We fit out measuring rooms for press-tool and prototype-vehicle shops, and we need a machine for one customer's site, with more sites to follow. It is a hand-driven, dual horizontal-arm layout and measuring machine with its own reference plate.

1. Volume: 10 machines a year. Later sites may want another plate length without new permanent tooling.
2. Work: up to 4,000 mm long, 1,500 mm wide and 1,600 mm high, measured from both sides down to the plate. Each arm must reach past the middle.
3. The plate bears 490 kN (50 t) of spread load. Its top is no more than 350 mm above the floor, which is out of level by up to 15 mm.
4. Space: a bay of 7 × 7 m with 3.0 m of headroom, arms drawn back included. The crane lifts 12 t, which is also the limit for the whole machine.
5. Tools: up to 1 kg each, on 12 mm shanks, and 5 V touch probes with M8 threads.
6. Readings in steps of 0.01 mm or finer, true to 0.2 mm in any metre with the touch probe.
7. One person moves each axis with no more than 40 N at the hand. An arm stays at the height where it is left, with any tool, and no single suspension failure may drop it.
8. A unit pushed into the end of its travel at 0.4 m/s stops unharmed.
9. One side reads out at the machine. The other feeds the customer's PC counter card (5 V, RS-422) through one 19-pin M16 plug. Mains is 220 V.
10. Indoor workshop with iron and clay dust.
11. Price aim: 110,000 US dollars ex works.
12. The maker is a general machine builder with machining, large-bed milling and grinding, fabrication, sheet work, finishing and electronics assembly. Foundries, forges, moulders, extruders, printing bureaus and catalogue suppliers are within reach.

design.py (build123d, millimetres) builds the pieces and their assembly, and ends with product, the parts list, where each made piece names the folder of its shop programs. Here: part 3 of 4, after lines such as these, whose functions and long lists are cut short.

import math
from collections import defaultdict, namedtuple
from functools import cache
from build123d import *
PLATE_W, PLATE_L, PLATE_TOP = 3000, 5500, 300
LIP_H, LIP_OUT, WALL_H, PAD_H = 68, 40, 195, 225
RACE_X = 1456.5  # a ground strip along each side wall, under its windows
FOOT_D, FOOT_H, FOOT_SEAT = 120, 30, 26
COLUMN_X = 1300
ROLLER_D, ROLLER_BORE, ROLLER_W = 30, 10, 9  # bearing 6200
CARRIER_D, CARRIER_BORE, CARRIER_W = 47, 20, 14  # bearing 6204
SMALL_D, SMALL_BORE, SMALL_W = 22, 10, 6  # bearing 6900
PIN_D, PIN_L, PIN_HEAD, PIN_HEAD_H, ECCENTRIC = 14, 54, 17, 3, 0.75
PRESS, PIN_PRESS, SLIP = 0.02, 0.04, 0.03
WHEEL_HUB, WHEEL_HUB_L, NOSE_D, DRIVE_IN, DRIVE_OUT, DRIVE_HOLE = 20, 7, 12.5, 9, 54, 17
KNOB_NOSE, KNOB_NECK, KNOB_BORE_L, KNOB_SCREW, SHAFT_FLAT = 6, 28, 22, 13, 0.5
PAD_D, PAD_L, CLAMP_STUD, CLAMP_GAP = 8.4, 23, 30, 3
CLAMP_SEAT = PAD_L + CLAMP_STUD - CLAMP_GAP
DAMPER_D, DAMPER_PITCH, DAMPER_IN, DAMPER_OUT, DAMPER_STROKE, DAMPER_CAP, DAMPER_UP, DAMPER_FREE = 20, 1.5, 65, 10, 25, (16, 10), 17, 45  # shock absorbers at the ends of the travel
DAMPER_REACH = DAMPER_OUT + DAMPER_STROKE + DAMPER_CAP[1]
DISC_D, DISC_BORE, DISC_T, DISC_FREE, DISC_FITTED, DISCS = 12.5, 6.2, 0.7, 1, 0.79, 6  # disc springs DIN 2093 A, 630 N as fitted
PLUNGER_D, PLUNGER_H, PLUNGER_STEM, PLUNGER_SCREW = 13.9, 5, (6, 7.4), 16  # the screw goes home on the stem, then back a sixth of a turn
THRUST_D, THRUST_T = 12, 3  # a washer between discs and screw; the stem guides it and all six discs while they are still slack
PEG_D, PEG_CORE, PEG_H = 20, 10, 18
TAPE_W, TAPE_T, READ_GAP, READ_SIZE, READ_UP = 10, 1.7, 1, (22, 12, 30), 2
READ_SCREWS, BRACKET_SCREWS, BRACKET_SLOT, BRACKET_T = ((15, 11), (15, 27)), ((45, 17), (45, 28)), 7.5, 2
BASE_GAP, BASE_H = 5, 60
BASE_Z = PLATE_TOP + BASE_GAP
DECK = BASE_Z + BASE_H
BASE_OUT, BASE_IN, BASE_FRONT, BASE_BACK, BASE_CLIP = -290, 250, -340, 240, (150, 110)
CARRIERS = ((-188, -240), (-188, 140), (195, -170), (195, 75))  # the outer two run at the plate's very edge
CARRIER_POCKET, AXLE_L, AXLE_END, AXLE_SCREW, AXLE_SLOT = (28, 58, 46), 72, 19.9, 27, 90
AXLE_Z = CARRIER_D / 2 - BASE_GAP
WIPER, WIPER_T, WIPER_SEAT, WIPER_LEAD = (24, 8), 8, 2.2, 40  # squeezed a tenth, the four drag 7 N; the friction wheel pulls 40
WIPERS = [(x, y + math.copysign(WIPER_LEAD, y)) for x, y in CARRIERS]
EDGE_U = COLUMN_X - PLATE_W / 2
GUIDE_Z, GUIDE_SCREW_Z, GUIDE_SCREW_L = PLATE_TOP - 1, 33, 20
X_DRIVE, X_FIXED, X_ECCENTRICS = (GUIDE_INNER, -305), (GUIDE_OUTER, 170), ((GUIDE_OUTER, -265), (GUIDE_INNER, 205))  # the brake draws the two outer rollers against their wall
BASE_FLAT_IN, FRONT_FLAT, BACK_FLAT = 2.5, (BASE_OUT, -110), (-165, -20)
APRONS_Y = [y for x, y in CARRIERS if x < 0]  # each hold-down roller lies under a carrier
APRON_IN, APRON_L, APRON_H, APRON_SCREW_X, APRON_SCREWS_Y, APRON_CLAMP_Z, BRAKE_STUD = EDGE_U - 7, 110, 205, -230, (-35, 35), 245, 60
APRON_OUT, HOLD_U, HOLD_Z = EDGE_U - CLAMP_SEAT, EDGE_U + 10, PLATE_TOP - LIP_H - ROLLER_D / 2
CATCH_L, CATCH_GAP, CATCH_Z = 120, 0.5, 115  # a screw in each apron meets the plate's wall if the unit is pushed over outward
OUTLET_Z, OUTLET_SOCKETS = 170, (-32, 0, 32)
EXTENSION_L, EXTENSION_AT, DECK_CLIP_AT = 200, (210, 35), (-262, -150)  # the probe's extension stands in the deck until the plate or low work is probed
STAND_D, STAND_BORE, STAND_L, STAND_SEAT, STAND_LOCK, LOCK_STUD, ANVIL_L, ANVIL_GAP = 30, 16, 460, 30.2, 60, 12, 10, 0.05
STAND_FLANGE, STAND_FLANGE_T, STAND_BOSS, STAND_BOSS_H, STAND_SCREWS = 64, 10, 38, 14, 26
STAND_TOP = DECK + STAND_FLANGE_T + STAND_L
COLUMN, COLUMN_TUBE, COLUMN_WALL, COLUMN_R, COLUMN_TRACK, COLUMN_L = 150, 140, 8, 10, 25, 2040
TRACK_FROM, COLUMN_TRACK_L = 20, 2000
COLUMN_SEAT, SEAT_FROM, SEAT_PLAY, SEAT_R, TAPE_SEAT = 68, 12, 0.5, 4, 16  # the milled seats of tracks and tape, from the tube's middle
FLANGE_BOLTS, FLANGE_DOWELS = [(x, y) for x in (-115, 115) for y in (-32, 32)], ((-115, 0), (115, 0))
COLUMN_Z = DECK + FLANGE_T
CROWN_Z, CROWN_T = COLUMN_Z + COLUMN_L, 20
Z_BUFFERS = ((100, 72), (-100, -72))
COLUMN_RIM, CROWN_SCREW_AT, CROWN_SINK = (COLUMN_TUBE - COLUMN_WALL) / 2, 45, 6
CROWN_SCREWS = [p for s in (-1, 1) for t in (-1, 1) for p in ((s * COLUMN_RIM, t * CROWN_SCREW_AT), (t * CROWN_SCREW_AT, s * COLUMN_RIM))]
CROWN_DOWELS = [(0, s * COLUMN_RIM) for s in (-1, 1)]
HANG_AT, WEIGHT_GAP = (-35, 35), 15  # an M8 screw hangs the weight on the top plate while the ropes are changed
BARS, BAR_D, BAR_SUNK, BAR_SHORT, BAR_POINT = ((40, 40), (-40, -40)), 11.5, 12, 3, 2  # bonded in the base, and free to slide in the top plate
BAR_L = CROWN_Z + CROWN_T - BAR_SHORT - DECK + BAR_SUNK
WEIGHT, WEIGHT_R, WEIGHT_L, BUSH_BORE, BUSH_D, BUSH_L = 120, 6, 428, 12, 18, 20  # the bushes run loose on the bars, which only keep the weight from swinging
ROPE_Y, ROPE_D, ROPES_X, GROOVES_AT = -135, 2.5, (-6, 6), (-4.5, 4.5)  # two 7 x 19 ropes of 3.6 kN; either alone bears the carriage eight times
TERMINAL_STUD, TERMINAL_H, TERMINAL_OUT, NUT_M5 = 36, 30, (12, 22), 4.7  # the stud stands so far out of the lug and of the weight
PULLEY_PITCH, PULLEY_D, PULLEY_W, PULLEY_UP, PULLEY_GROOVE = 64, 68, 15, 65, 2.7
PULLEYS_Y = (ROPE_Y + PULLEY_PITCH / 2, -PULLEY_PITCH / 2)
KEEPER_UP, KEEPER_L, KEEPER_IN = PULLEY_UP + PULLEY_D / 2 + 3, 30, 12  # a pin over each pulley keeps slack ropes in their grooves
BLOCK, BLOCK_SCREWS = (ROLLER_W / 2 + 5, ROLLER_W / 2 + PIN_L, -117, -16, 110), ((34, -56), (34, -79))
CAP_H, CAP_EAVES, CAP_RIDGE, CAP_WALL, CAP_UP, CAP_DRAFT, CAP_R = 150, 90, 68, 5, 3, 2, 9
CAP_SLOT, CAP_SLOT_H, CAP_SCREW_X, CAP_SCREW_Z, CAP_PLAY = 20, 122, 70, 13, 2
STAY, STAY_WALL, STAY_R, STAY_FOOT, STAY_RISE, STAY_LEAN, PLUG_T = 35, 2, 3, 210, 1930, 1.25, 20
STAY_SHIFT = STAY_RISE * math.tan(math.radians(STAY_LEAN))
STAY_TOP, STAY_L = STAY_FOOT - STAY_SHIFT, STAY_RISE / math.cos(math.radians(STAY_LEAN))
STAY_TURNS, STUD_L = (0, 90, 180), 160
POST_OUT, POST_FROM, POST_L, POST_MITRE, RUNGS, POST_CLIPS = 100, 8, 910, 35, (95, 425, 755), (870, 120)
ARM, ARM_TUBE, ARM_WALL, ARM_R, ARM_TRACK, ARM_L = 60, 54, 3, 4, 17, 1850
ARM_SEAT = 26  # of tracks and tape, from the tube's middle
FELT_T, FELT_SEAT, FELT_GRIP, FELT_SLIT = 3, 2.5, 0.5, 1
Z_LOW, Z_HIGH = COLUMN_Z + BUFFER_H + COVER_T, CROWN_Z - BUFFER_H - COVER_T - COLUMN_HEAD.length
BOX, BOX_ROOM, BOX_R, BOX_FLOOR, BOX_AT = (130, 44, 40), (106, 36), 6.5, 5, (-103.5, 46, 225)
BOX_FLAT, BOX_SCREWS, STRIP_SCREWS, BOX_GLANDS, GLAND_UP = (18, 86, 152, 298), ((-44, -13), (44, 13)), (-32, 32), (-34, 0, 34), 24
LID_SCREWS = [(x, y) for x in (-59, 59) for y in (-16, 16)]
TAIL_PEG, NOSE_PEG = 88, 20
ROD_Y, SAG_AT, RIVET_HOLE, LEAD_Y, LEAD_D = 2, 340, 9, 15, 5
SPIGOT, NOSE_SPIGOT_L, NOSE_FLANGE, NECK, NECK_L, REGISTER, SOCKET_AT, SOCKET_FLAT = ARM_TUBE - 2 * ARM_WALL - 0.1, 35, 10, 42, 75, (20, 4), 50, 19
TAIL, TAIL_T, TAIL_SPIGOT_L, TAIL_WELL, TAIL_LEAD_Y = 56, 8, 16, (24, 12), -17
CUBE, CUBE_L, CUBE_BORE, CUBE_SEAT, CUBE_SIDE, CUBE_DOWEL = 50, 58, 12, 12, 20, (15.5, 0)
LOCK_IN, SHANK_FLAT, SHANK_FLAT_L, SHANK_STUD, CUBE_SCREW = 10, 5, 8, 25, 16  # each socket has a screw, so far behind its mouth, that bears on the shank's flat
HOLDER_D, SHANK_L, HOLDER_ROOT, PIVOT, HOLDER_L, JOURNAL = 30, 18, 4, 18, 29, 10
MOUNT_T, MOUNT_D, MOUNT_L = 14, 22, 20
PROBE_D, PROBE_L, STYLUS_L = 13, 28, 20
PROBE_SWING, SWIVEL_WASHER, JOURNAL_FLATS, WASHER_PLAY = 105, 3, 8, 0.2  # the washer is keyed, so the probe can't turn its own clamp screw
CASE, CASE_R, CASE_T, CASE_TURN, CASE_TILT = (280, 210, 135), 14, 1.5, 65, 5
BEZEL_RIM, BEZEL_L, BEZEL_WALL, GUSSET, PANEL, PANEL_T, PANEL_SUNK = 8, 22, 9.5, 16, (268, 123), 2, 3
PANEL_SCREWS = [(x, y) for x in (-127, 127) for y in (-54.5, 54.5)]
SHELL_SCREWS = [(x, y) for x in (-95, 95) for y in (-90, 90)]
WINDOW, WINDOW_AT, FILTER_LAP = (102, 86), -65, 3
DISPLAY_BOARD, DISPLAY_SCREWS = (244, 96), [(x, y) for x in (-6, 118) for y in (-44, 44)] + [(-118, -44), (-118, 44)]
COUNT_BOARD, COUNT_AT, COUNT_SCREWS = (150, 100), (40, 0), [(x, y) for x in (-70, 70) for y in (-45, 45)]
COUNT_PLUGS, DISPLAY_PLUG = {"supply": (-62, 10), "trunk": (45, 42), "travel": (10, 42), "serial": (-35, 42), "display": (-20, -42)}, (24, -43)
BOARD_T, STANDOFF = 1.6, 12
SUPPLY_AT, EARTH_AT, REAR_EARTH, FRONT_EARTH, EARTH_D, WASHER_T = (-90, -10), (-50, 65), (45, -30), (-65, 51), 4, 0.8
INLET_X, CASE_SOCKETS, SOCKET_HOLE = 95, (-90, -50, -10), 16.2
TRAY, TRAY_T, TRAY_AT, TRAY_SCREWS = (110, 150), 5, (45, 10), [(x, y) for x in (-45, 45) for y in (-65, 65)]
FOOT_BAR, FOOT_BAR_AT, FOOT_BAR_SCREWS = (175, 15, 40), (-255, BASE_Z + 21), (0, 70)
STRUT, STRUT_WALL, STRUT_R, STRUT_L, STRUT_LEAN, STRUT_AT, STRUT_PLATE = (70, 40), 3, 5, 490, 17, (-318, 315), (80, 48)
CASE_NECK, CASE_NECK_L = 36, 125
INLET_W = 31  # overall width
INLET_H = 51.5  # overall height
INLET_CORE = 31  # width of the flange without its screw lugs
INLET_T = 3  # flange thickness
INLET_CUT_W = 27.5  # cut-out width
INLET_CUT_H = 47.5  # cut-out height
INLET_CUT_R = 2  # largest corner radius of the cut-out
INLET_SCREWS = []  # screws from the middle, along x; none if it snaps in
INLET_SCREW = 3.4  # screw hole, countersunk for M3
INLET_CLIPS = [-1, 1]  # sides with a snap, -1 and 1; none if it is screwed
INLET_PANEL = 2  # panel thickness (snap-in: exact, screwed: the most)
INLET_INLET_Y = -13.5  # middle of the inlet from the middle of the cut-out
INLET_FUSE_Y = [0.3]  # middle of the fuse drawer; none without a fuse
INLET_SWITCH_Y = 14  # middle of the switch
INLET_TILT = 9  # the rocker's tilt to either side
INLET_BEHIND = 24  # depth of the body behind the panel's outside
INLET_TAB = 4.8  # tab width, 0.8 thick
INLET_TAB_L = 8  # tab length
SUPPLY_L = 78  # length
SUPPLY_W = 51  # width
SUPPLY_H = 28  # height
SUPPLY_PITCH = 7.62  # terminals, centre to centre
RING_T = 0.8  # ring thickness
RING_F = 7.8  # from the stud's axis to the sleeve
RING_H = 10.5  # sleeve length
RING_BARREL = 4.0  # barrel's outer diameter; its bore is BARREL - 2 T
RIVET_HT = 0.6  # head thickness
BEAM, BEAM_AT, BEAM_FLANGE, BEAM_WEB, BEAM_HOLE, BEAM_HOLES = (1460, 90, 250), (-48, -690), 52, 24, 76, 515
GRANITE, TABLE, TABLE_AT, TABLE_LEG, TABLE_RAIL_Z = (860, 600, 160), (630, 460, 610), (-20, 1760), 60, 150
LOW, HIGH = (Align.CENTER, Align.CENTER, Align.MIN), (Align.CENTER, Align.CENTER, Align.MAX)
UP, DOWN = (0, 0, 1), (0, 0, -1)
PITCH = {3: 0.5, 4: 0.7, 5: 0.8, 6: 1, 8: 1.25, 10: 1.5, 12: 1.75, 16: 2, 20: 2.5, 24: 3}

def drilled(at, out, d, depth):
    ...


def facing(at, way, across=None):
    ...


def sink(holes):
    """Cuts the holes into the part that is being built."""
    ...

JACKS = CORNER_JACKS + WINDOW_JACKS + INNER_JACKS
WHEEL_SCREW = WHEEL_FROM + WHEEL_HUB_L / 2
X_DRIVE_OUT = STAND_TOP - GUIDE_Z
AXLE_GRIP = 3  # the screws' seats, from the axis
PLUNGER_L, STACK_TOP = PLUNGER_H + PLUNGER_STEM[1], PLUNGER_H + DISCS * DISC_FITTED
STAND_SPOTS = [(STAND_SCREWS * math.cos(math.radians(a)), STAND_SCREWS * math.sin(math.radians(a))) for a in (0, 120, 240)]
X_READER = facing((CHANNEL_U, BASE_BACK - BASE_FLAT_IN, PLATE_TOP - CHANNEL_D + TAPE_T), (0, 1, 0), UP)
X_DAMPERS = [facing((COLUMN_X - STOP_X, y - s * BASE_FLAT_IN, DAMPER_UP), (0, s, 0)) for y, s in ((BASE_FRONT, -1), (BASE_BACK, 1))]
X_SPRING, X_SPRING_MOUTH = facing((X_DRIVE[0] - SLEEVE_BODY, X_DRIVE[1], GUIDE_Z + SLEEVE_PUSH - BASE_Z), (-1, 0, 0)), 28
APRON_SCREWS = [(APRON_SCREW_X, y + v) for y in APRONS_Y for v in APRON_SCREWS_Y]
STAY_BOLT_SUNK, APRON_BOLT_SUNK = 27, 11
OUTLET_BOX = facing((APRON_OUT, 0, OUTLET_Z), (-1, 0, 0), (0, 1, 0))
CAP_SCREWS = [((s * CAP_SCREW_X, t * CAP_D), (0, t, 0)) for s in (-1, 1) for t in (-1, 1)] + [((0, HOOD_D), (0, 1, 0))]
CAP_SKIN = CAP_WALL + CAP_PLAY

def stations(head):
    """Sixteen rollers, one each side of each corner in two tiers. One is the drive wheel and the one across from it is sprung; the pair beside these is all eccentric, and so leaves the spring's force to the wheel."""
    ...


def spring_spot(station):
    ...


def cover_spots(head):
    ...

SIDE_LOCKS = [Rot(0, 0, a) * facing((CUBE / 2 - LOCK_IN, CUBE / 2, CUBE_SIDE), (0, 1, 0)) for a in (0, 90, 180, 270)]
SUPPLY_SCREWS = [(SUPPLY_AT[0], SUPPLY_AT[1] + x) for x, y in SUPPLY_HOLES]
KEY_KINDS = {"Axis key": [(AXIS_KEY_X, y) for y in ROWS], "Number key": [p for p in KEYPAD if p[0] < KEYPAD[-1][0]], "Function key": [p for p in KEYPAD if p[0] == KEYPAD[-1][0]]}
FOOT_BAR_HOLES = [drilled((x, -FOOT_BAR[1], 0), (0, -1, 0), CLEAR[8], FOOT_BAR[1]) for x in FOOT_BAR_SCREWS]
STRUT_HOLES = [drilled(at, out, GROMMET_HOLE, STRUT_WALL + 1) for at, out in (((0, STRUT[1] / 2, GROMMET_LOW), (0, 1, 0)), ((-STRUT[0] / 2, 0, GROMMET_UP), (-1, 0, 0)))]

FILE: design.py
def make_inlet_inlet():
    floor = INLET_T - 16.5  # the pins stand on it
    with BuildPart() as inlet:
        with BuildSketch():
            RectangleRounded(INLET_CORE, INLET_H, 2)
            for x in INLET_SCREWS:
                with Locations((x, 0)):
                    Circle(INLET_W / 2 - abs(x))
            make_hull()
        extrude(amount=INLET_T)
        with BuildSketch():
            RectangleRounded(INLET_CUT_W - 0.4, INLET_CUT_H - 0.4, INLET_CUT_R + 0.3)
        extrude(amount=-INLET_BEHIND)
        with BuildSketch(Plane.XY.offset(INLET_T)):
            with Locations((0, INLET_INLET_Y)):
                Polygon((-12.3, -8.3), (12.3, -8.3), (12.3, 3.3), (7.3, 8.3), (-7.3, 8.3), (-12.3, 3.3), align=None)
        extrude(amount=-16.5, mode=Mode.SUBTRACT)
        with Locations((-7, INLET_INLET_Y - 2, floor - 0.5), (7, INLET_INLET_Y - 2, floor - 0.5), (0, INLET_INLET_Y + 2, floor - 0.5)):
            Box(2, 4, 15.5, align=(Align.CENTER, Align.CENTER, Align.MIN))
        with Locations((-7, INLET_INLET_Y - 2, -INLET_BEHIND), (7, INLET_INLET_Y - 2, -INLET_BEHIND), (0, INLET_INLET_Y + 2, -INLET_BEHIND), *[(x, INLET_SWITCH_Y + y, -INLET_BEHIND) for x in (-4, 4) for y in (-3.5, 3.5)]):
            Box(0.8, INLET_TAB, 2 * INLET_TAB_L)
        with Locations((0, INLET_SWITCH_Y, INLET_T)):
            Box(19.2, 13, 18, mode=Mode.SUBTRACT)  # the rocker's well
        for x in INLET_SCREWS:
            with Locations((x, 0, INLET_T)):
                CounterSinkHole(INLET_SCREW / 2, 3.2)
        for side in INLET_CLIPS:  # snaps that spring out behind the panel
            with BuildSketch(Plane.XZ):
                Polygon((side * (INLET_CUT_W / 2 - 0.5), -INLET_PANEL - 0.1), (side * (INLET_CUT_W / 2 + 1), -INLET_PANEL - 0.1), (side * (INLET_CUT_W / 2 - 0.5), -INLET_PANEL - 7), align=None)
            extrude(amount=4, both=True)
        for y in INLET_FUSE_Y:
            with BuildSketch(Plane.XY.offset(INLET_T)):
                with Locations((0, y)):
                    Rectangle(24, 8)
                    Rectangle(23, 7, mode=Mode.SUBTRACT)
                with Locations((0, y - 3)):
                    Rectangle(7, 2)  # notch to pull the drawer out
            extrude(amount=-1.5, mode=Mode.SUBTRACT)
    return inlet.part


def make_inlet_rocker():
    with BuildPart() as rocker:
        with BuildSketch(Plane.XZ):
            Polygon((-8.8, 3.2), (0, 1.8), (8.8, 3.2), (8.2, -3), (-8.2, -3), align=None)
        extrude(amount=6.3, both=True)
    return rocker.part.moved(Location((0, INLET_SWITCH_Y, INLET_T - 1), (0, -INLET_TILT, 0)))


def make_straightedge():
    l, w, h = BEAM
    with BuildPart() as beam:
        Box(l, w, h, align=LOW)
        with Locations(*[(0, s * (w + BEAM_WEB) / 2, h / 2) for s in (-1, 1)]):
            Box(l, w, h - 2 * BEAM_FLANGE, mode=Mode.SUBTRACT)
        sink([drilled((s * BEAM_HOLES, w / 2, h / 2), (0, 1, 0), BEAM_HOLE, w) for s in (-1, 1)])
    return beam.part


def make_granite_stand():
    w, d, h = TABLE
    with BuildPart() as stand:
        with GridLocations(w - TABLE_LEG, d - TABLE_LEG, 2, 2):
            Cone(30, 12, 20, align=LOW)
            Cylinder(12, h, align=LOW)
            with Locations((0, 0, 55)):
                Box(TABLE_LEG, TABLE_LEG, h - 90, align=LOW)
        for z, high in ((TABLE_RAIL_Z, 50), (h - 95, 60)):
            with BuildSketch(Plane.XY.offset(z)):
                Rectangle(w - 10, d - 10)
                Rectangle(w - 2 * TABLE_LEG + 10, d - 2 * TABLE_LEG + 10, mode=Mode.SUBTRACT)
            extrude(amount=high)
    return stand.part


def make_granite_plate():
    with BuildPart() as plate:
        Box(*GRANITE, align=LOW)
        chamfer(plate.edges(), 3)
    return plate.part


SMALL_SPLIT, ROLLER_SPLIT, CARRIER_SPLIT = 13.8, 16.4, 28.6  # where a bearing's two rings are drawn apart
SOCKET_PROFILE = [(0, -7.5), (8, -7.5), (8, -2.5), (9.5, -2.5), (9.5, 0), (8, 0), (8, 11.5), (6.6, 11.5), (6.6, 1), (0, 1)]
PLUG_PROFILE = [(0, 1), (6.45, 1), (6.45, 11.5), (8, 11.5), (8, 5), (9.5, 5), (9.5, 16), (8.5, 16), (8.5, 32), (6, 40), (0, 40)]
LEAD_SOCKET_PROFILE = [(0, -4), (6, -4), (6, 0), (7.5, 0), (7.5, 3), (4, 3), (4, 10), (0, 10)]
LEAD_PLUG_PROFILE = [(4, 4), (5.5, 4), (5.5, 14), (4.5, 14), (3, 30), (0, 30), (0, 10), (4, 10)]


# Where each copy goes, in the order of assembly

places, bodies, order = defaultdict(list), {"plate": []}, []
joins, joints, stops, couples, cables, tools = [], [], [], [], [], []
SCREW_NAMES = {"ISO4762": "Cap screw", "ISO7380": "Button screw", "ISO10642": "Countersunk screw", "ISO7045": "Pan screw", "ISO4026": "Set screw", "ISO4017": "Jack screw", "ROD": "Rod", "TAPPING": "Tapping screw"}
screws_used = {}
TRAVEL_X, TRAVEL_Y = (1, 0, 0), (0, 1, 0)


def point(frame, *p):
    return [round(v, 3) for v in (frame * Pos(*p)).position]


def heading(frame, v):
    return [round(c, 6) for c in ((frame * Pos(*v)).position - frame.position).normalized()]


def copy_of(body, name, spot):
    places[name].append(spot)
    bodies.setdefault(body, []).append(f"{name}-{len(places[name])}")
    return bodies[body][-1]


def fit(steps, body, name, spots, way=UP, travel=40, to=None, how=None):
    """Puts copies at the spots; each comes from way, in its own frame."""
    spots = [spots] if isinstance(spots, Location) else spots
    names, sides = [copy_of(body, name, spot) for spot in spots], defaultdict(list)
    for copy, spot in zip(names, spots):
        sides[tuple(heading(spot, way))].append(copy)
        if how:
            joins.append([copy, to, how])
    steps += [{"put": some, "from": list(side), "travel": travel} for side, some in sides.items()]
    return names if len(names) > 1 else names[0]


def screw(steps, body, standard, d, length, spots):
    name = f"{SCREW_NAMES[standard]} {'' if standard == 'TAPPING' else 'M'}{d}x{length}"
    screws_used[name] = standard, d, length
    return fit(steps, body, name, spots, travel=length + 5 + 45 * (standard == "ISO4026"))


def bench(name):
    """A group that is built aside."""
    return {"group": name, "steps": []}


def mount(steps, group, frame, way, travel):
    order.append(group)
    steps.append({"put": ["@" + group["group"]], "from": heading(frame, way), "travel": travel})


def joint(name, kind, on, frame, axis=UP, **more):
    joints.append({"name": name, "type": kind, "on": on, "moves": name, "at": point(frame, 0, 0, 0), "axis": heading(frame, axis), **more})
    return name


def bearing(steps, size, inner_body, outer_body, spot, path=((0, 0, 30),)):
    rings = [copy_of(inner_body, f"Bearing {size} inner ring", spot), copy_of(outer_body, f"Bearing {size} outer ring", spot)]
    steps.append({"put": rings, "path": [[round(c, 3) for c in (spot * Pos(*move)).position - spot.position] for move in path]})
    return rings


def rolling(body, axis, spot):
    """The hinge of one of an axis's rollers."""
    return joint(f"{axis} roller {sum(j['name'].startswith(axis + ' roller') for j in joints) + 1}", "hinge", body, spot)


def roller(steps, body, axis, housing, spot, kind, runs_on, out=(0, 0, -20)):
    """A pin from outside, then its bearing from within, pressed on by a screw jack against the opposite wall."""
    pin = fit(steps, body, {"fixed": "Roller pin", "eccentric": "Eccentric pin", "sprung": "Sprung pin"}[kind], spot, travel=80, to=housing, how="press" if kind == "fixed" else None)
    seat = spot * Pos(ECCENTRIC * (kind == "eccentric"), 0, -ROLLER_W)
    turning = rolling(body, axis, seat)
    inner, outer = bearing(steps, 6200, body, turning, seat, ((0, 0, -ROLLER_W - 1), out))
    joins.append([inner, pin, "press"])
    if runs_on:
        couples.append({"follows": turning, "drive": axis, "between": [outer, runs_on], "friction": True})


def spring(steps, body, spot, travel):
    """A screw presses a plunger through a washer and six disc springs, 1.26 short of their free height: 0.05 more at the wheel adds 3% to its 400 N."""
    aside = bench(f"spring {len(places['Spring plunger']) + 1}")
    fit(aside["steps"], body, "Spring plunger", spot)
    for k in range(DISCS):
        fit(aside["steps"], body, "Disc spring", spot * Pos(0, 0, PLUNGER_H + (k + 0.5) * DISC_FITTED) * Rot(180 * (k % 2), 0, 0) * Pos(0, 0, -DISC_FREE / 2), (0, 0, (-1) ** k), 10)
    fit(aside["steps"], body, "Thrust washer", spot * Pos(0, 0, STACK_TOP), travel=10)
    mount(steps, aside, spot, UP, travel)
    screw(steps, body, "ISO4026", PLUNGER_SCREW, 16, spot * Pos(0, 0, STACK_TOP + THRUST_T + 16))


def drive(steps, body, axis, spot, housing, runs_on, shaft, knob, out, wheel_way, stand=None):
    """Knob, shaft and friction wheel in two bearings, or three with a stand; disc springs press the wheel on its track with 400 N."""
    name, rings = joint(f"{axis} knob", "hinge", body, spot), []
    for z in sorted({DRIVE_IN + SMALL_W, DRIVE_OUT, out}):
        seat = stand() if z > DRIVE_OUT else housing
        rings.append(bearing(steps, 6900, name, body, spot * Pos(0, 0, z - SMALL_W), ((0, 0, 70),)))
        joins.append([rings[-1][1], seat, "press"])
        if z < DRIVE_OUT:
            fit(steps, body, "Bearing spacer", spot, travel=60)
    wheel = copy_of(name, "Drive wheel", spot)
    steps.append({"put": [wheel], "path": [[round(c, 3) for c in (spot * Pos(*move)).position - spot.position] for move in ((0, 0, -5), wheel_way)]})
    spindle = fit(steps, name, shaft, spot, travel=out + 30)
    if stand:
        joins.extend([inner, spindle, "glue"] for inner, outer in rings[1:])  # retaining compound
    screw(steps, name, "ISO4026", 4, 5, spot * facing((SMALL_BORE / 2 - SHAFT_FLAT + 5, 0, WHEEL_SCREW), TRAVEL_X))
    fit(steps, name, knob, spot * Pos(0, 0, out))
    screw(steps, name, "ISO4026", 5, 8, spot * facing((SMALL_BORE / 2 - SHAFT_FLAT + 8, 0, out + KNOB_SCREW), TRAVEL_X))
    couples.append({"follows": name, "drive": axis, "between": [wheel, runs_on], "friction": True})  # it is the knob that drives the axis, 94 mm a turn

def clamp(steps, body, axis, spot, knob="Clamp knob", stud=CLAMP_STUD):
    """A knob presses a brass pad on the track; half a turn frees it."""
    pad = fit(steps, body, "Clamp pad", spot, travel=CLAMP_SEAT + 5)
    name = joint(f"{axis} clamp", "screw", body, spot, pitch=PITCH[10], range=[0, 360 * CLAMP_STUD / PITCH[10]], comes_out=True)
    fit(steps, name, knob, spot * Pos(0, 0, PAD_L + stud))
    return pad


def reader(steps, body, axis, spot):
    aside = bench(f"{axis} reader")
    fit(aside["steps"], body, "Head bracket", spot)
    fit(aside["steps"], body, "Read head", spot, (0, -1, 0))
    screw(aside["steps"], body, "ISO4762", 3, 8, [spot * facing((x, READ_SIZE[1] / 2 + BRACKET_T, z), TRAVEL_Y) for x, z in READ_SCREWS])
    mount(steps, aside, spot, UP, 30)
    screw(steps, body, "ISO7380", 4, 12, [spot * Pos(x, y, BRACKET_T) for x, y in BRACKET_SCREWS])
    return body, spot, (READ_GAP + READ_SIZE[0] / 2, 0, READ_UP + READ_SIZE[2]), UP


def cable(d, *way, finish="black rubber"):
    cables.append({"d": d, "finish": finish, "through": [[body, point(frame, *p), heading(frame, v)] for body, frame, p, v in way]})


def corner_tracks(steps, body, name, tube, frame, half):
    """Clamped straight on their milled seats while the glue sets, then ground on the tube to 0.01 in width; named by the signs of x and y."""
    return {(s, t): fit(steps, body, name, frame * Location((s * half, t * half, 0), (0, 0, a)), (-1, -1, 0), to=tube, how="glue") for s, t, a in ((-1, -1, 0), (1, -1, 90), (1, 1, 180), (-1, 1, 270))}


def carriage_head(body, axis, head, name, frame, tracks, knob, wiper, covers):
    aside = bench(f"{axis} head")
    steps, housing = aside["steps"], fit(aside["steps"], body, name, frame)
    for s in sorted(stations(head), key=lambda s: (-abs(s.lock.Z - s.shoulder.Z), s.kind != "drive")):
        spot, runs_on = frame * facing(s.shoulder, s.out, (0, 0, s.end)), tracks[math.copysign(1, s.shoulder.X), math.copysign(1, s.shoulder.Y)]
        if s.kind == "drive":
            drive(steps, body, axis, spot, housing, runs_on, "Drive shaft", knob, DRIVE_OUT, (70, 0, 0))
        else:
            roller(steps, body, axis, housing, spot, s.kind, runs_on, (70, 0, 0))
    for (z, way), (lid, t) in zip(((0, -1), (head.length, 1)), covers):
        fit(steps, body, wiper, frame * Pos(0, 0, z - FELT_T * (way > 0)), (0, 0, way))
        fit(steps, body, lid, frame * Pos(0, 0, z - t * (way < 0)), (0, 0, way))
        screw(steps, body, "ISO7380", 5, 10, [frame * facing((x, y, z + way * t), (0, 0, way)) for x, y in cover_spots(head)])
    return aside, housing, bodies[body][-5]


def preload(body, head, frame):
    """With the head on its track, the spring goes in and seats the wheel; then the eccentrics are set and locked through the covers, the pair beside the wheel last."""
    for s in sorted(stations(head), key=lambda s: (s.kind != "sprung", s.end, abs(s.out.X))):
        if s.kind == "eccentric":
            depth = abs(s.lock.Z - s.shoulder.Z) - (PIN_D - SLIP) / 2
            length = 30 if depth > 30 else 12
            screw(order, body, "ISO4026", 6, length, frame * facing(s.lock - Vector(0, 0, s.end * (depth - length)), (0, 0, s.end)))
        if s.kind == "sprung":
            spring(order, body, frame * spring_spot(s), 50)


def socket(steps, body, spot, name="Socket"):
    fit(steps, body, name, spot, DOWN, 20)
    fit(steps, body, "Socket nut", spot * Pos(0, 0, PANEL_T), travel=15)


def earth_stud(steps, body, sheet, spot, t, turns=(0,)):
    """Clinched into a sheet that lies from z = 0 to t; gives the places of its lugs."""
    lugs = [spot * Location((0, 0, t + WASHER_T + k * RING_T), (0, 0, turn)) for k, turn in enumerate(turns)]
    fit(steps, body, "Earth stud", spot, DOWN, 15, sheet, "press")  # pressed into the bare sheet and masked before the powder goes on
    fit(steps, body, "Lock washer", spot * Pos(0, 0, t), travel=15)
    for lug in lugs:
        steps.append({"put": [copy_of(body, name, lug) for name in ("Earth lug", "Lug sleeve")], "from": heading(lug, UP), "travel": 15})
    fit(steps, body, "Nut M4", lugs[-1] * Pos(0, 0, RING_T), travel=15)
    return lugs


def stop_peg(steps, body, spot):
    core = fit(steps, body, "Peg spacer", spot)
    sleeve = fit(steps, body, "Peg sleeve", spot, to=core, how="glue")
    screw(steps, body, "ISO4762", 6, 35, spot * Pos(0, 0, PEG_H))
    return sleeve


def lay_plate():
    top, aside = Pos(0, 0, PLATE_TOP), bench("plate")
    plate = fit(aside["steps"], "plate", "Plate", top)
    fit(aside["steps"], "plate", "Thin nut M24", [facing((x, y, PLATE_TOP - PAD_H), DOWN) for x, y in JACKS])
    jacks = screw(aside["steps"], "plate", "ISO4017", 24, 80, [facing((x, y, FOOT_SEAT + 15), DOWN) for x, y in JACKS])
    feet = fit(order, "plate", "Leveller foot", [Pos(x, y, 0) for x, y in JACKS])
    joins.extend([jack, foot, "rests"] for jack, foot in zip(jacks, feet))
    mount(order, aside, top, UP, 100)
    return plate


def lay_base(side, frame, strips):
    """Base, stays and travel drive; all that is reached from below goes on before it is set on the plate."""
    body, aside = f"{side} X", bench(f"{side} base")
    steps, under = aside["steps"], frame * Pos(0, 0, BASE_Z)
    base = fit(steps, body, "Base", under)
    fit(steps, body, "Dowel 10x24", [frame * Pos(x, y, DECK - 12) for x, y in FLANGE_DOWELS], to=base, how="press")
    for k, (x, y) in enumerate(CARRIERS):
        spot, wheel = under * facing((x, y, AXLE_Z), TRAVEL_X, DOWN), bench(f"{side} carrier {k + 1}")
        axle = fit(wheel["steps"], body, "Carrier axle", spot)
        turning = rolling(body, body, spot)
        inner, outer = bearing(wheel["steps"], 6204, body, turning, spot * Pos(0, 0, -CARRIER_W / 2), ((0, 0, AXLE_L),))
        joins.append([inner, axle, "press"])
        mount(steps, wheel, under, DOWN, 60)
        screw(steps, body, "ISO4762", 6, 25, [spot * facing((AXLE_GRIP, 0, z), TRAVEL_X) for z in (-AXLE_SCREW, AXLE_SCREW)])
    fit(steps, body, "Base wiper", [under * Pos(x, y, WIPER_SEAT - WIPER_T) for x, y in WIPERS], DOWN, to=base, how="glue")
    roller(steps, body, body, base, frame * facing((*X_FIXED, GUIDE_Z), UP, TRAVEL_Y), "fixed", strips[0])
    for (x, y), s, strip in zip(X_ECCENTRICS, (-1, 1), strips):
        roller(steps, body, body, base, frame * facing((x, y, GUIDE_Z), UP, TRAVEL_Y), "eccentric", strip)
        screw(steps, body, "ISO4026", 6, GUIDE_SCREW_L, under * facing((x, y + s * ((PIN_D - SLIP) / 2 + GUIDE_SCREW_L), GUIDE_SCREW_Z), (0, s, 0)))

    def stand():
        foot, welded = frame * Pos(*X_DRIVE, DECK), bench(f"{side} stand")
        flange = fit(welded["steps"], body, "Stand foot", foot)
        tube = fit(welded["steps"], body, "Drive stand", foot * Pos(0, 0, STAND_FLANGE_T), to=flange, how="weld")  # TIG fillet all round
        mount(steps, welded, frame, UP, 30)
        screw(steps, body, "ISO4762", 5, 20, [foot * Pos(x, y, STAND_FLANGE_T) for x, y in STAND_SPOTS])
        return tube

    spot = frame * facing((*X_DRIVE, GUIDE_Z), UP, (0, -1, 0))
    drive(steps, body, body, spot, fit(steps, body, "Drive sleeve", spot, travel=70), strips[1], "Travel shaft", "Travel knob", X_DRIVE_OUT, (0, 0, -30), stand)
    shaft, radius = frame * Pos(*X_DRIVE, STAND_TOP - STAND_LOCK), (SMALL_BORE - PRESS) / 2
    fit(steps, body, "Anvil screw", shaft * facing((radius + ANVIL_GAP + ANVIL_L, 0, 0), TRAVEL_X))  # set with thread locker; the lock screw pinches the shaft against it
    lock = shaft * facing((-radius, 0, 0), (-1, 0, 0))
    name = joint(f"{body} lock", "screw", body, lock, pitch=PITCH[6], range=[0, 360 * LOCK_STUD / PITCH[6]], comes_out=True)
    fit(steps, name, "Lock screw", lock * Pos(0, 0, LOCK_STUD))
    fit(steps, body, "Probe extension", frame * Pos(*EXTENSION_AT, DECK))
    deck_clip = frame * Pos(*DECK_CLIP_AT, DECK) * Rot(0, 0, 180)
    if side == "left":
        fit(steps, body, "Twin clip", deck_clip)
        screw(steps, body, "ISO7380", 6, 12, deck_clip * Pos(0, 0, 1.5))
    for a in STAY_TURNS:  # MIG welded all round
        foot, stay = frame * Rot(0, 0, a) * Pos(STAY_FOOT, 0, DECK), bench(f"{side} stay {a}")
        leaning, head = foot * Pos(0, 0, PLUG_T) * Rot(0, -STAY_LEAN, 0), foot * Pos(-STAY_SHIFT, 0, PLUG_T + STAY_RISE)
        tube = fit(stay["steps"], body, "Stay tube", leaning)
        fit(stay["steps"], body, "Stay plug", foot, DOWN, to=tube, how="weld")
        fit(stay["steps"], body, "Stay plug", head, to=tube, how="weld")
        if a == STAY_TURNS[-1]:
            rungs = fit(stay["steps"], body, "Rung", [leaning * facing((STAY / 2, 0, z), TRAVEL_X, UP) for z in RUNGS], to=tube, how="weld")
            post_frame = leaning * Pos(POST_OUT, 0, POST_FROM)
            post = fit(stay["steps"], body, "Cable post", post_frame, TRAVEL_X)
            joins.extend([rung, post, "weld"] for rung in rungs)
        screw(stay["steps"], body, "ROD", 20, STUD_L, head * Pos(0, 0, STUD_L))
        for z in (PLUG_T, CROWN_Z - DECK - PLUG_T - STAY_RISE - 10):
            fit(stay["steps"], body, "Thin nut M20", head * Pos(0, 0, z), travel=STUD_L)
        mount(steps, stay, frame, UP, 60)
        screw(steps, body, "ISO4762", 20, 55, foot * facing((0, 0, STAY_BOLT_SUNK - BASE_H), DOWN))
    clips = [post_frame * facing((0, -STAY / 2 - RIVET_HT, z), (0, -1, 0), (s, 0, 0)) for z, s in zip(POST_CLIPS, (-1, 1))]
    for name, spot in zip(("Conduit clip", "Cable clip"), clips):
        fit(steps, body, "Rivet nut", spot * Pos(0, 0, -RIVET_HT), to=post, how="crimp")
        fit(steps, body, name, spot)
        screw(steps, body, "ISO7380", 6, 16, spot * Pos(0, 0, 1.5))
    mount(order, aside, frame, UP, 100)

    spring(order, body, under * X_SPRING, X_DRIVE[0] - BASE_OUT)  # set with the wheel on its strip, before the front absorber closes the way to its screw
    dampers = fit(order, body, "Shock absorber", [under * spot for spot in X_DAMPERS], travel=DAMPER_IN + 5)
    fit(order, body, "Absorber nut", [under * spot for spot in X_DAMPERS], travel=DAMPER_REACH + 5)
    for k, y in enumerate(APRONS_Y):
        aside, hung = bench(f"{side} apron {k + 1}"), frame * Pos(0, y, 0)
        steps, apron = aside["steps"], fit(aside["steps"], body, "Apron", hung)
        roller(steps, body, body, apron, hung * facing((HOLD_U, 0, HOLD_Z), (-1, 0, 0), TRAVEL_Y), "eccentric", None)
        screw(steps, body, "ISO4026", 6, GUIDE_SCREW_L, hung * facing((APRON_SCREW_X, (PIN_D - SLIP) / 2 + GUIDE_SCREW_L, HOLD_Z), TRAVEL_Y))
        fit(steps, body, "Thin nut M12", hung * facing((APRON_OUT, 0, CATCH_Z), (-1, 0, 0)))
        screw(steps, body, "ISO4017", 12, CATCH_L, hung * facing((COLUMN_X - RACE_X - CATCH_GAP - CATCH_L, 0, CATCH_Z), (-1, 0, 0)))
        mount(order, aside, frame, (-1, 0, 0), 150)
    screw(order, body, "ISO4762", 10, 70, [frame * Pos(x, y, DECK - APRON_BOLT_SUNK) for x, y in APRON_SCREWS])
    pad = clamp(order, body, body, frame * facing((EDGE_U, APRONS_Y[0], APRON_CLAMP_Z), (-1, 0, 0)), "Brake knob", BRAKE_STUD)
    return dampers, pad, [*clips, deck_clip], post_frame, reader(order, body, body, frame * X_READER)


def lay_column(side, frame, base, lift):
    body, aside = f"{side} X", bench(f"{side} column")
    steps, foot = aside["steps"], frame * Pos(0, 0, COLUMN_Z)
    flange = fit(steps, body, "Column flange", frame * Pos(0, 0, DECK))
    tube = fit(steps, body, "Column tube", foot, to=flange, how="weld")  # MIG fillet all round; stress relieved before foot, seats and top are milled square
    tracks = corner_tracks(steps, body, "Column track", tube, foot * Pos(0, 0, TRACK_FROM), COLUMN / 2)
    fit(steps, body, "Column tape", foot * Pos(-COLUMN_SEAT, 0, TRACK_FROM) * Rot(0, 0, 180), TRAVEL_X, to=tube, how="glue")
    buffers = fit(steps, body, "Buffer", [foot * Pos(x, y, 0) for x, y in Z_BUFFERS])
    fit(steps, body, "Dowel 4x12", [foot * Pos(x, y, COLUMN_L - 6) for x, y in CROWN_DOWELS], to=tube, how="press")
    fit(order, body, "Guide bar", [frame * Pos(x, y, DECK - BAR_SUNK) for x, y in BARS], to=base, how="glue")
    mount(order, aside, frame, UP, 2200)
    screw(order, body, "ISO4762", 16, 45, [foot * Pos(x, y, 0) for x, y in FLANGE_BOLTS])
    weight, aside = f"{side} weight", bench(f"{side} weight")
    spot = frame * Pos(0, 0, CROWN_Z - WEIGHT_GAP - WEIGHT_L - (lift - Z_LOW))
    mass = fit(aside["steps"], weight, "Counterweight", spot)
    fit(aside["steps"], weight, "Bush", [spot * facing((x, y, z), (0, 0, s)) for x, y in BARS for z, s in ((BUSH_L, -1), (WEIGHT_L - BUSH_L, 1))], to=mass, how="press")
    fit(aside["steps"], weight, "Nut M5", [spot * Pos(x, 0, WEIGHT_L) for x in ROPES_X])
    fit(aside["steps"], weight, "Rope terminal", [spot * Pos(x, 0, WEIGHT_L + TERMINAL_OUT[1]) for x in ROPES_X])  # screwed in while the ropes' other ends are free
    mount(order, aside, frame, UP, BAR_L)
    joint(weight, "slide", body, spot, range=[lift - Z_HIGH, lift - Z_LOW])
    return tracks, buffers[0], spot


def lay_crown(side, frame):
    body, aside, crown = f"{side} X", bench(f"{side} top plate"), frame * Pos(0, 0, CROWN_Z)
    steps, deck, wheels = aside["steps"], crown * Pos(0, 0, CROWN_T), []
    top_plate = fit(steps, body, "Top plate", crown)
    buffers = fit(steps, body, "Buffer", [crown * facing((x, y, 0), DOWN) for x, y in Z_BUFFERS])
    mount(order, aside, frame, UP, 100)
    screw(order, body, "ISO4762", 5, 30, [deck * Pos(x, y, -CROWN_SINK) for x, y in CROWN_SCREWS])
    joins.append([f"Column tape-{len(places['Column tape'])}", top_plate, "glue"])  # its end keeps its backing until the plate is on
    aside = bench(f"{side} pulleys")
    steps, holder = aside["steps"], fit(aside["steps"], body, "Pulley block", deck)
    for k, y in enumerate(PULLEYS_Y):
        spot, wheel = deck * facing((0, y, PULLEY_UP), TRAVEL_X), bench(f"{side} pulley {k + 1}")
        name = joint(f"{side} pulley {k + 1}", "hinge", body, spot)
        pin = fit(steps, body, "Roller pin", spot * Pos(0, 0, ROLLER_W / 2), travel=80, to=holder, how="press")
        wheels.append((name, fit(wheel["steps"], name, "Pulley", spot)))
        inner, outer = bearing(wheel["steps"], 6200, body, name, spot * Pos(0, 0, -ROLLER_W / 2))
        joins.extend([[inner, pin, "press"], [outer, wheels[-1][1], "press"]])
        mount(steps, wheel, spot, DOWN, 30)
    mount(order, aside, frame, UP, 100)
    screw(order, body, "ISO4762", 8, 130, [deck * Pos(x, y, BLOCK[4]) for x, y in BLOCK_SCREWS])
    fit(order, body, "Dowel 4x30", [deck * facing((BLOCK[0] + KEEPER_IN, y, KEEPER_UP), (-1, 0, 0)) for y in PULLEYS_Y], to=holder, how="press")
    fit(order, body, "Nut M20", [deck * Rot(0, 0, a) * Pos(STAY_TOP, 0, 0) for a in STAY_TURNS])
    fit(order, body, "Cap washer", [crown * facing(Vector(*p, CAP_SCREW_Z) - Vector(out) * CAP_SKIN, out) for p, out in CAP_SCREWS], to=top_plate, how="glue")
    fit(order, body, "Cap", crown * Pos(0, 0, CAP_UP), travel=CAP_H)
    screw(order, body, "ISO10642", 4, 12, [crown * facing((*p, CAP_SCREW_Z), out) for p, out in CAP_SCREWS])
    return buffers[0], wheels, deck


def lay_arm(side, arm, tilt):
    body, aside = f"{side} Y", bench(f"{side} arm")
    steps, nose = aside["steps"], arm * Pos(0, 0, ARM_L)
    tube = fit(steps, body, "Arm tube", arm)
    tracks = corner_tracks(steps, body, "Arm track", tube, arm, ARM / 2)
    fit(steps, body, "Arm tape", arm * Pos(ARM_SEAT, 0, 0), TRAVEL_X, to=tube, how="glue")
    snout = fit(steps, body, "Arm nose", nose, travel=50)
    peg = stop_peg(steps, body, nose * facing((0, -ARM_TUBE / 2, -NOSE_PEG), (0, -1, 0)))
    screw(steps, body, "ROD", 10, ARM_L - 10, arm * facing((0, ROD_Y, -5), DOWN))
    fit(steps, body, "Tail cap", arm, DOWN)
    fit(steps, body, "Nut M10", arm * facing((0, ROD_Y, TAIL_WELL[1] - TAIL_T), DOWN))
    fit(steps, body, "Gland M8", arm * facing((0, TAIL_LEAD_Y, -TAIL_T), DOWN))
    sag = arm * facing((0, -ARM_TUBE / 2, SAG_AT), (0, -1, 0))
    fit(steps, body, "Rivet nut", [sag, *[arm * facing((0, s * ARM_TUBE / 2, TAIL_PEG), (0, s, 0)) for s in (-1, 1)]], to=tube, how="crimp")
    screw(steps, body, "ISO4026", 6, 25, sag * Pos(0, 0, 30 - ARM_TUBE / 2 - ROD_Y))  # seven turns on the rod, tensioned to 12 kN, lift the nose by its sag of 0.8; both are drawn straight
    lead = nose * facing((0, SOCKET_FLAT, SOCKET_AT), TRAVEL_Y)
    fit(steps, body, "Lead socket", lead)
    fit(steps, body, "Lead plug", lead)
    cube = nose * Pos(0, 0, NECK_L)
    fit(steps, body, "Dowel 4x12", cube * Pos(*CUBE_DOWEL, -6), to=snout, how="press")
    fit(steps, body, "Tool cube", cube)
    screw(steps, body, "ISO4762", 6, 20, cube * Pos(0, 0, CUBE_SEAT))
    screw(steps, body, "ISO4026", 6, CUBE_SCREW, [cube * spot * Pos(0, 0, CUBE_SCREW - (CUBE - CUBE_BORE) / 2) for spot in SIDE_LOCKS])
    fit(steps, body, "Swivel holder", cube * Pos(0, 0, CUBE_L))
    fit(steps, body, "Shank screw", cube * facing((0, SHANK_FLAT + SHANK_STUD, CUBE_L - LOCK_IN), TRAVEL_Y))
    journal = cube * facing((-MOUNT_T / 2, 0, CUBE_L + PIVOT), TRAVEL_X, UP)
    swivel = journal * Rot(0, 0, tilt)
    name, along = f"{side} probe", swivel * facing((MOUNT_L, 0, MOUNT_T / 2), TRAVEL_X)
    hub = fit(steps, name, "Probe mount", swivel)
    washer = fit(steps, body, "Swivel washer", journal * Pos(0, 0, MOUNT_T))
    fit(steps, body, "Disc spring", journal * facing((0, 0, MOUNT_T + SWIVEL_WASHER + (DISC_FITTED + DISC_FREE) / 2), DOWN), DOWN)
    fit(steps, body, "Thumb screw", journal * Pos(0, 0, MOUNT_T + SWIVEL_WASHER + DISC_FITTED))
    probe = fit(steps, name, "Touch probe", along)
    stylus = fit(steps, name, "Stylus", along * Pos(0, 0, PROBE_L))
    joint(name, "hinge", body, swivel, range=[-PROBE_SWING - tilt, PROBE_SWING - tilt], holds_by=[washer, hub])
    tools.append({"on": stylus, "at": point(along, 0, 0, PROBE_L + STYLUS_L), "payload_kg": 1})
    cable(2, (body, lead, (0, 0, 30), UP), (body, cube, (12, 62, 30), UP), (body, cube, (6, 50, CUBE_L + 45), (0, -0.5, 1)), (name, along, (0, PROBE_D / 2 + 20, 12), (0, -1, 0.6)), (name, along, (0, PROBE_D / 2, 14), (0, -1, 0)))
    return aside, tracks, peg, nose


def lay_counter(frame):
    body, aside = "left X", bench("counter support")  # MIG welded
    bar_frame = frame * Pos(FOOT_BAR_AT[0], BASE_FRONT + BASE_FLAT_IN, FOOT_BAR_AT[1])
    leaning = frame * Pos(STRUT_AT[0], BASE_FRONT + BASE_FLAT_IN - FOOT_BAR[1] - STRUT[1] / 2, STRUT_AT[1]) * Rot(0, -STRUT_LEAN, 0)
    knee = leaning * Pos(0, 0, STRUT_L) * Rot(0, STRUT_LEAN, 0)
    neck = knee * Pos(0, 0, TRAY_T) * Rot(0, 0, CASE_TURN)
    tray = neck * Pos(0, 0, CASE_NECK_L) * Rot(-CASE_TILT, 0, 0)
    last = fit(aside["steps"], body, "Foot bar", bar_frame)
    grommets = [leaning * facing(h.at, h.out, UP) for h in STRUT_HOLES]
    for name, spot, way in (("Counter strut", leaning, (0, -1, 0)), ("Strut plate", knee, UP), ("Counter neck", neck, UP), ("Counter tray", tray, UP)):
        last = fit(aside["steps"], body, name, spot, way, to=last, how="weld")
    mount(order, aside, frame, (0, -1, 0), 60)
    fit(order, body, "Grommet", grommets)
    screw(order, body, "ISO4762", 8, 30, [bar_frame * facing(h.at, h.out) for h in FOOT_BAR_HOLES])

    case = tray * Pos(-TRAY_AT[0], -TRAY_AT[1], TRAY_T)
    under = lambda x, y: case * facing((x, y, 0), DOWN)
    aside = bench("case floor")
    mains_lug, bond_lug = earth_stud(aside["steps"], body, fit(aside["steps"], body, "Case floor", case), case * Pos(*EARTH_AT, 0), CASE_T, (180, 0))
    mount(order, aside, case, UP, 40)
    screw(order, body, "ISO7380", 4, 6, [tray * Pos(x, y, TRAY_T + CASE_T) for x, y in TRAY_SCREWS])
    supply = case * Pos(*SUPPLY_AT, CASE_T) * Rot(0, 0, 90)
    order.append({"put": [copy_of(body, name, supply) for name in ("Power supply", "Terminal cover")], "from": heading(supply, UP), "travel": 40})
    screw(order, body, "ISO7045", 3, 3, [under(*p) for p in SUPPLY_SCREWS])
    feet = [(COUNT_AT[0] + x, COUNT_AT[1] + y) for x, y in COUNT_SCREWS]
    fit(order, body, "Standoff", [case * Pos(x, y, CASE_T) for x, y in feet])
    screw(order, body, "ISO7045", 3, 6, [under(*p) for p in feet])
    counting = case * Pos(*COUNT_AT, CASE_T + STANDOFF)
    fit(order, body, "Counter board", counting)
    screw(order, body, "ISO7045", 3, 6, [counting * Pos(x, y, BOARD_T) for x, y in COUNT_SCREWS])
    for s, name in ((-1, "Front panel"), (1, "Rear panel")):
        face, aside = case * facing((0, s * CASE[1] / 2, CASE[2] / 2), (0, s, 0), (-s, 0, 0)), bench(name)
        steps, panel = aside["steps"], face * Pos(0, 0, -PANEL_SUNK - PANEL_T)
        fit(steps, body, "Bezel", face)
        sheet = fit(steps, body, name, panel)
        screw(steps, body, "TAPPING", 2.9, 9.5, [panel * Pos(x, y, PANEL_T) for x, y in PANEL_SCREWS])
        if s < 0:
            front_lug, = earth_stud(steps, body, sheet, panel * facing((*FRONT_EARTH, PANEL_T), DOWN, TRAVEL_X), PANEL_T)
            fit(steps, body, "Display filter", panel * Pos(WINDOW_AT, 0, -PANEL_T), DOWN, to=sheet, how="glue")
            fit(steps, body, "Standoff", [panel * Pos(x, y, -STANDOFF) for x, y in DISPLAY_SCREWS], DOWN)
            screw(steps, body, "ISO7045", 3, 6, [panel * Pos(x, y, PANEL_T) for x, y in DISPLAY_SCREWS])
            display, keyed = panel * Pos(0, 0, -STANDOFF - BOARD_T), bench("display")
            card = fit(keyed["steps"], body, "Display board", display)
            for key, spots in KEY_KINDS.items():
                fit(keyed["steps"], body, key, [display * Pos(x, y, BOARD_T) for x, y in spots], to=card, how="solder")
            mount(steps, keyed, face, DOWN, 40)
            screw(steps, body, "ISO7045", 3, 6, [display * facing((x, y, 0), DOWN) for x, y in DISPLAY_SCREWS])
        else:
            inlet = panel * Pos(INLET_X, 0, PANEL_T)
            parts = [copy_of(body, name, inlet) for name in ("Mains inlet", "Mains switch")]
            steps.append({"put": parts, "from": heading(inlet, UP), "travel": 40})
            joins.append([parts[0], sheet, "snap"])
            bonded = earth_stud(steps, body, sheet, panel * facing((*REAR_EARTH, PANEL_T), DOWN, (-1, 0, 0)), PANEL_T)
            sockets = [panel * Pos(x, 0, 0) for x in CASE_SOCKETS]
            for spot in sockets:
                socket(steps, body, spot)
        mount(order, aside, face, UP, 60)
    screw(order, body, "TAPPING", 2.9, 9.5, [under(x, y) for x, y in SHELL_SCREWS])
    lid, aside = case * Pos(0, 0, CASE[2]) * Rot(0, 180, 0), bench("case top")
    bonded += earth_stud(aside["steps"], body, fit(aside["steps"], body, "Case top", lid), lid * Pos(*EARTH_AT, 0), CASE_T)
    mount(order, aside, case, UP, 90)
    screw(order, body, "TAPPING", 2.9, 9.5, [case * Pos(x, y, CASE[2]) for x, y in SHELL_SCREWS])

    tab = lambda x, y, v=DOWN: (body, inlet, (x, y, -INLET_BEHIND - INLET_TAB_L), v)
    terminal = lambda k, v=(-1, 0, 0): (body, supply, (SUPPLY_L / 2 - 4, 3 - SUPPLY_W / 2 + (k + 0.5) * SUPPLY_PITCH, SUPPLY_H - 12), v)
    for k, (s, colour) in enumerate(((1, "brown"), (-1, "blue"))):
        cable(2.2, tab(7 * s, INLET_INLET_Y - 2), tab(4 * s, INLET_SWITCH_Y - 3.5, UP), finish=f"{colour} plastic")
        cable(2.2, tab(4 * s, INLET_SWITCH_Y + 3.5), terminal(k), finish=f"{colour} plastic")
    barrel_end = lambda lug, s: (body, lug, (RING_F + RING_H, 0, RING_BARREL / 2), (s, 0, 0.3 * s))
    cable(2.2, tab(0, INLET_INLET_Y + 2), barrel_end(mains_lug, -1), finish="green plastic")
    cable(2.2, barrel_end(mains_lug, 1), terminal(2), finish="green plastic")
    for lug in bonded:
        cable(2.2, barrel_end(bond_lug, 1), barrel_end(lug, -1), finish="green plastic")
    over_board = (body, case, (-20, -55, CASE[2] - 16), (0, -1, 0))
    cable(2.2, barrel_end(bond_lug, 1), over_board, (body, front_lug, (42, -3, 6), (-0.4, 0, -1)), barrel_end(front_lug, -1), finish="green plastic")
    on_board = lambda name, v=DOWN: (body, counting, (*COUNT_PLUGS[name], BOARD_T), v)
    for k, colour in ((3, "black"), (4, "red")):
        cable(1.8, terminal(k, TRAVEL_X), on_board("supply"), finish=f"{colour} plastic")
    for spot, name in zip(sockets, ("trunk", "travel", "serial")):
        cable(4, (body, spot, (0, 0, -7.5), DOWN), on_board(name), finish="grey plastic")
    cable(6, on_board("display", UP), (body, display, (*DISPLAY_PLUG, 0), UP), finish="grey plastic")
    return sockets[:2], leaning, grommets


def lay_outlet(frame):
    """The right unit's two cables are joined here to one socket, for the lead to the counter card of the PC."""
    body, box, aside = "right X", frame * Pos(0, APRONS_Y[1], 0) * OUTLET_BOX, bench("outlet")
    lid = box * Pos(0, 0, BOX[2])
    fit(order, body, "Outlet box", box)
    screw(order, body, "ISO7380", 4, 12, [box * Pos(x, y, BOX_FLOOR) for x, y in BOX_SCREWS])
    fit(aside["steps"], body, "Outlet plate", lid)
    sockets = [lid * Pos(x, 0, 0) for x in OUTLET_SOCKETS]
    for spot, name in zip(sockets, ("Socket", "PC socket", "Socket")):
        socket(aside["steps"], body, spot, name)
    mount(order, aside, lid, UP, 30)
    screw(order, body, "ISO7045", 3, 8, [lid * Pos(x, y, PANEL_T) for x, y in LID_SCREWS])
    for spot, d, x in ((sockets[0], 4, -3), (sockets[2], 3, 3)):
        cable(d, (body, spot, (0, 0, -7.5), DOWN), (body, sockets[1], (5.5 * x, 0, -25), (-x, 0, 0)), (body, sockets[1], (x, 0, -7.5), UP), finish="grey plastic")
    return sockets[::2]
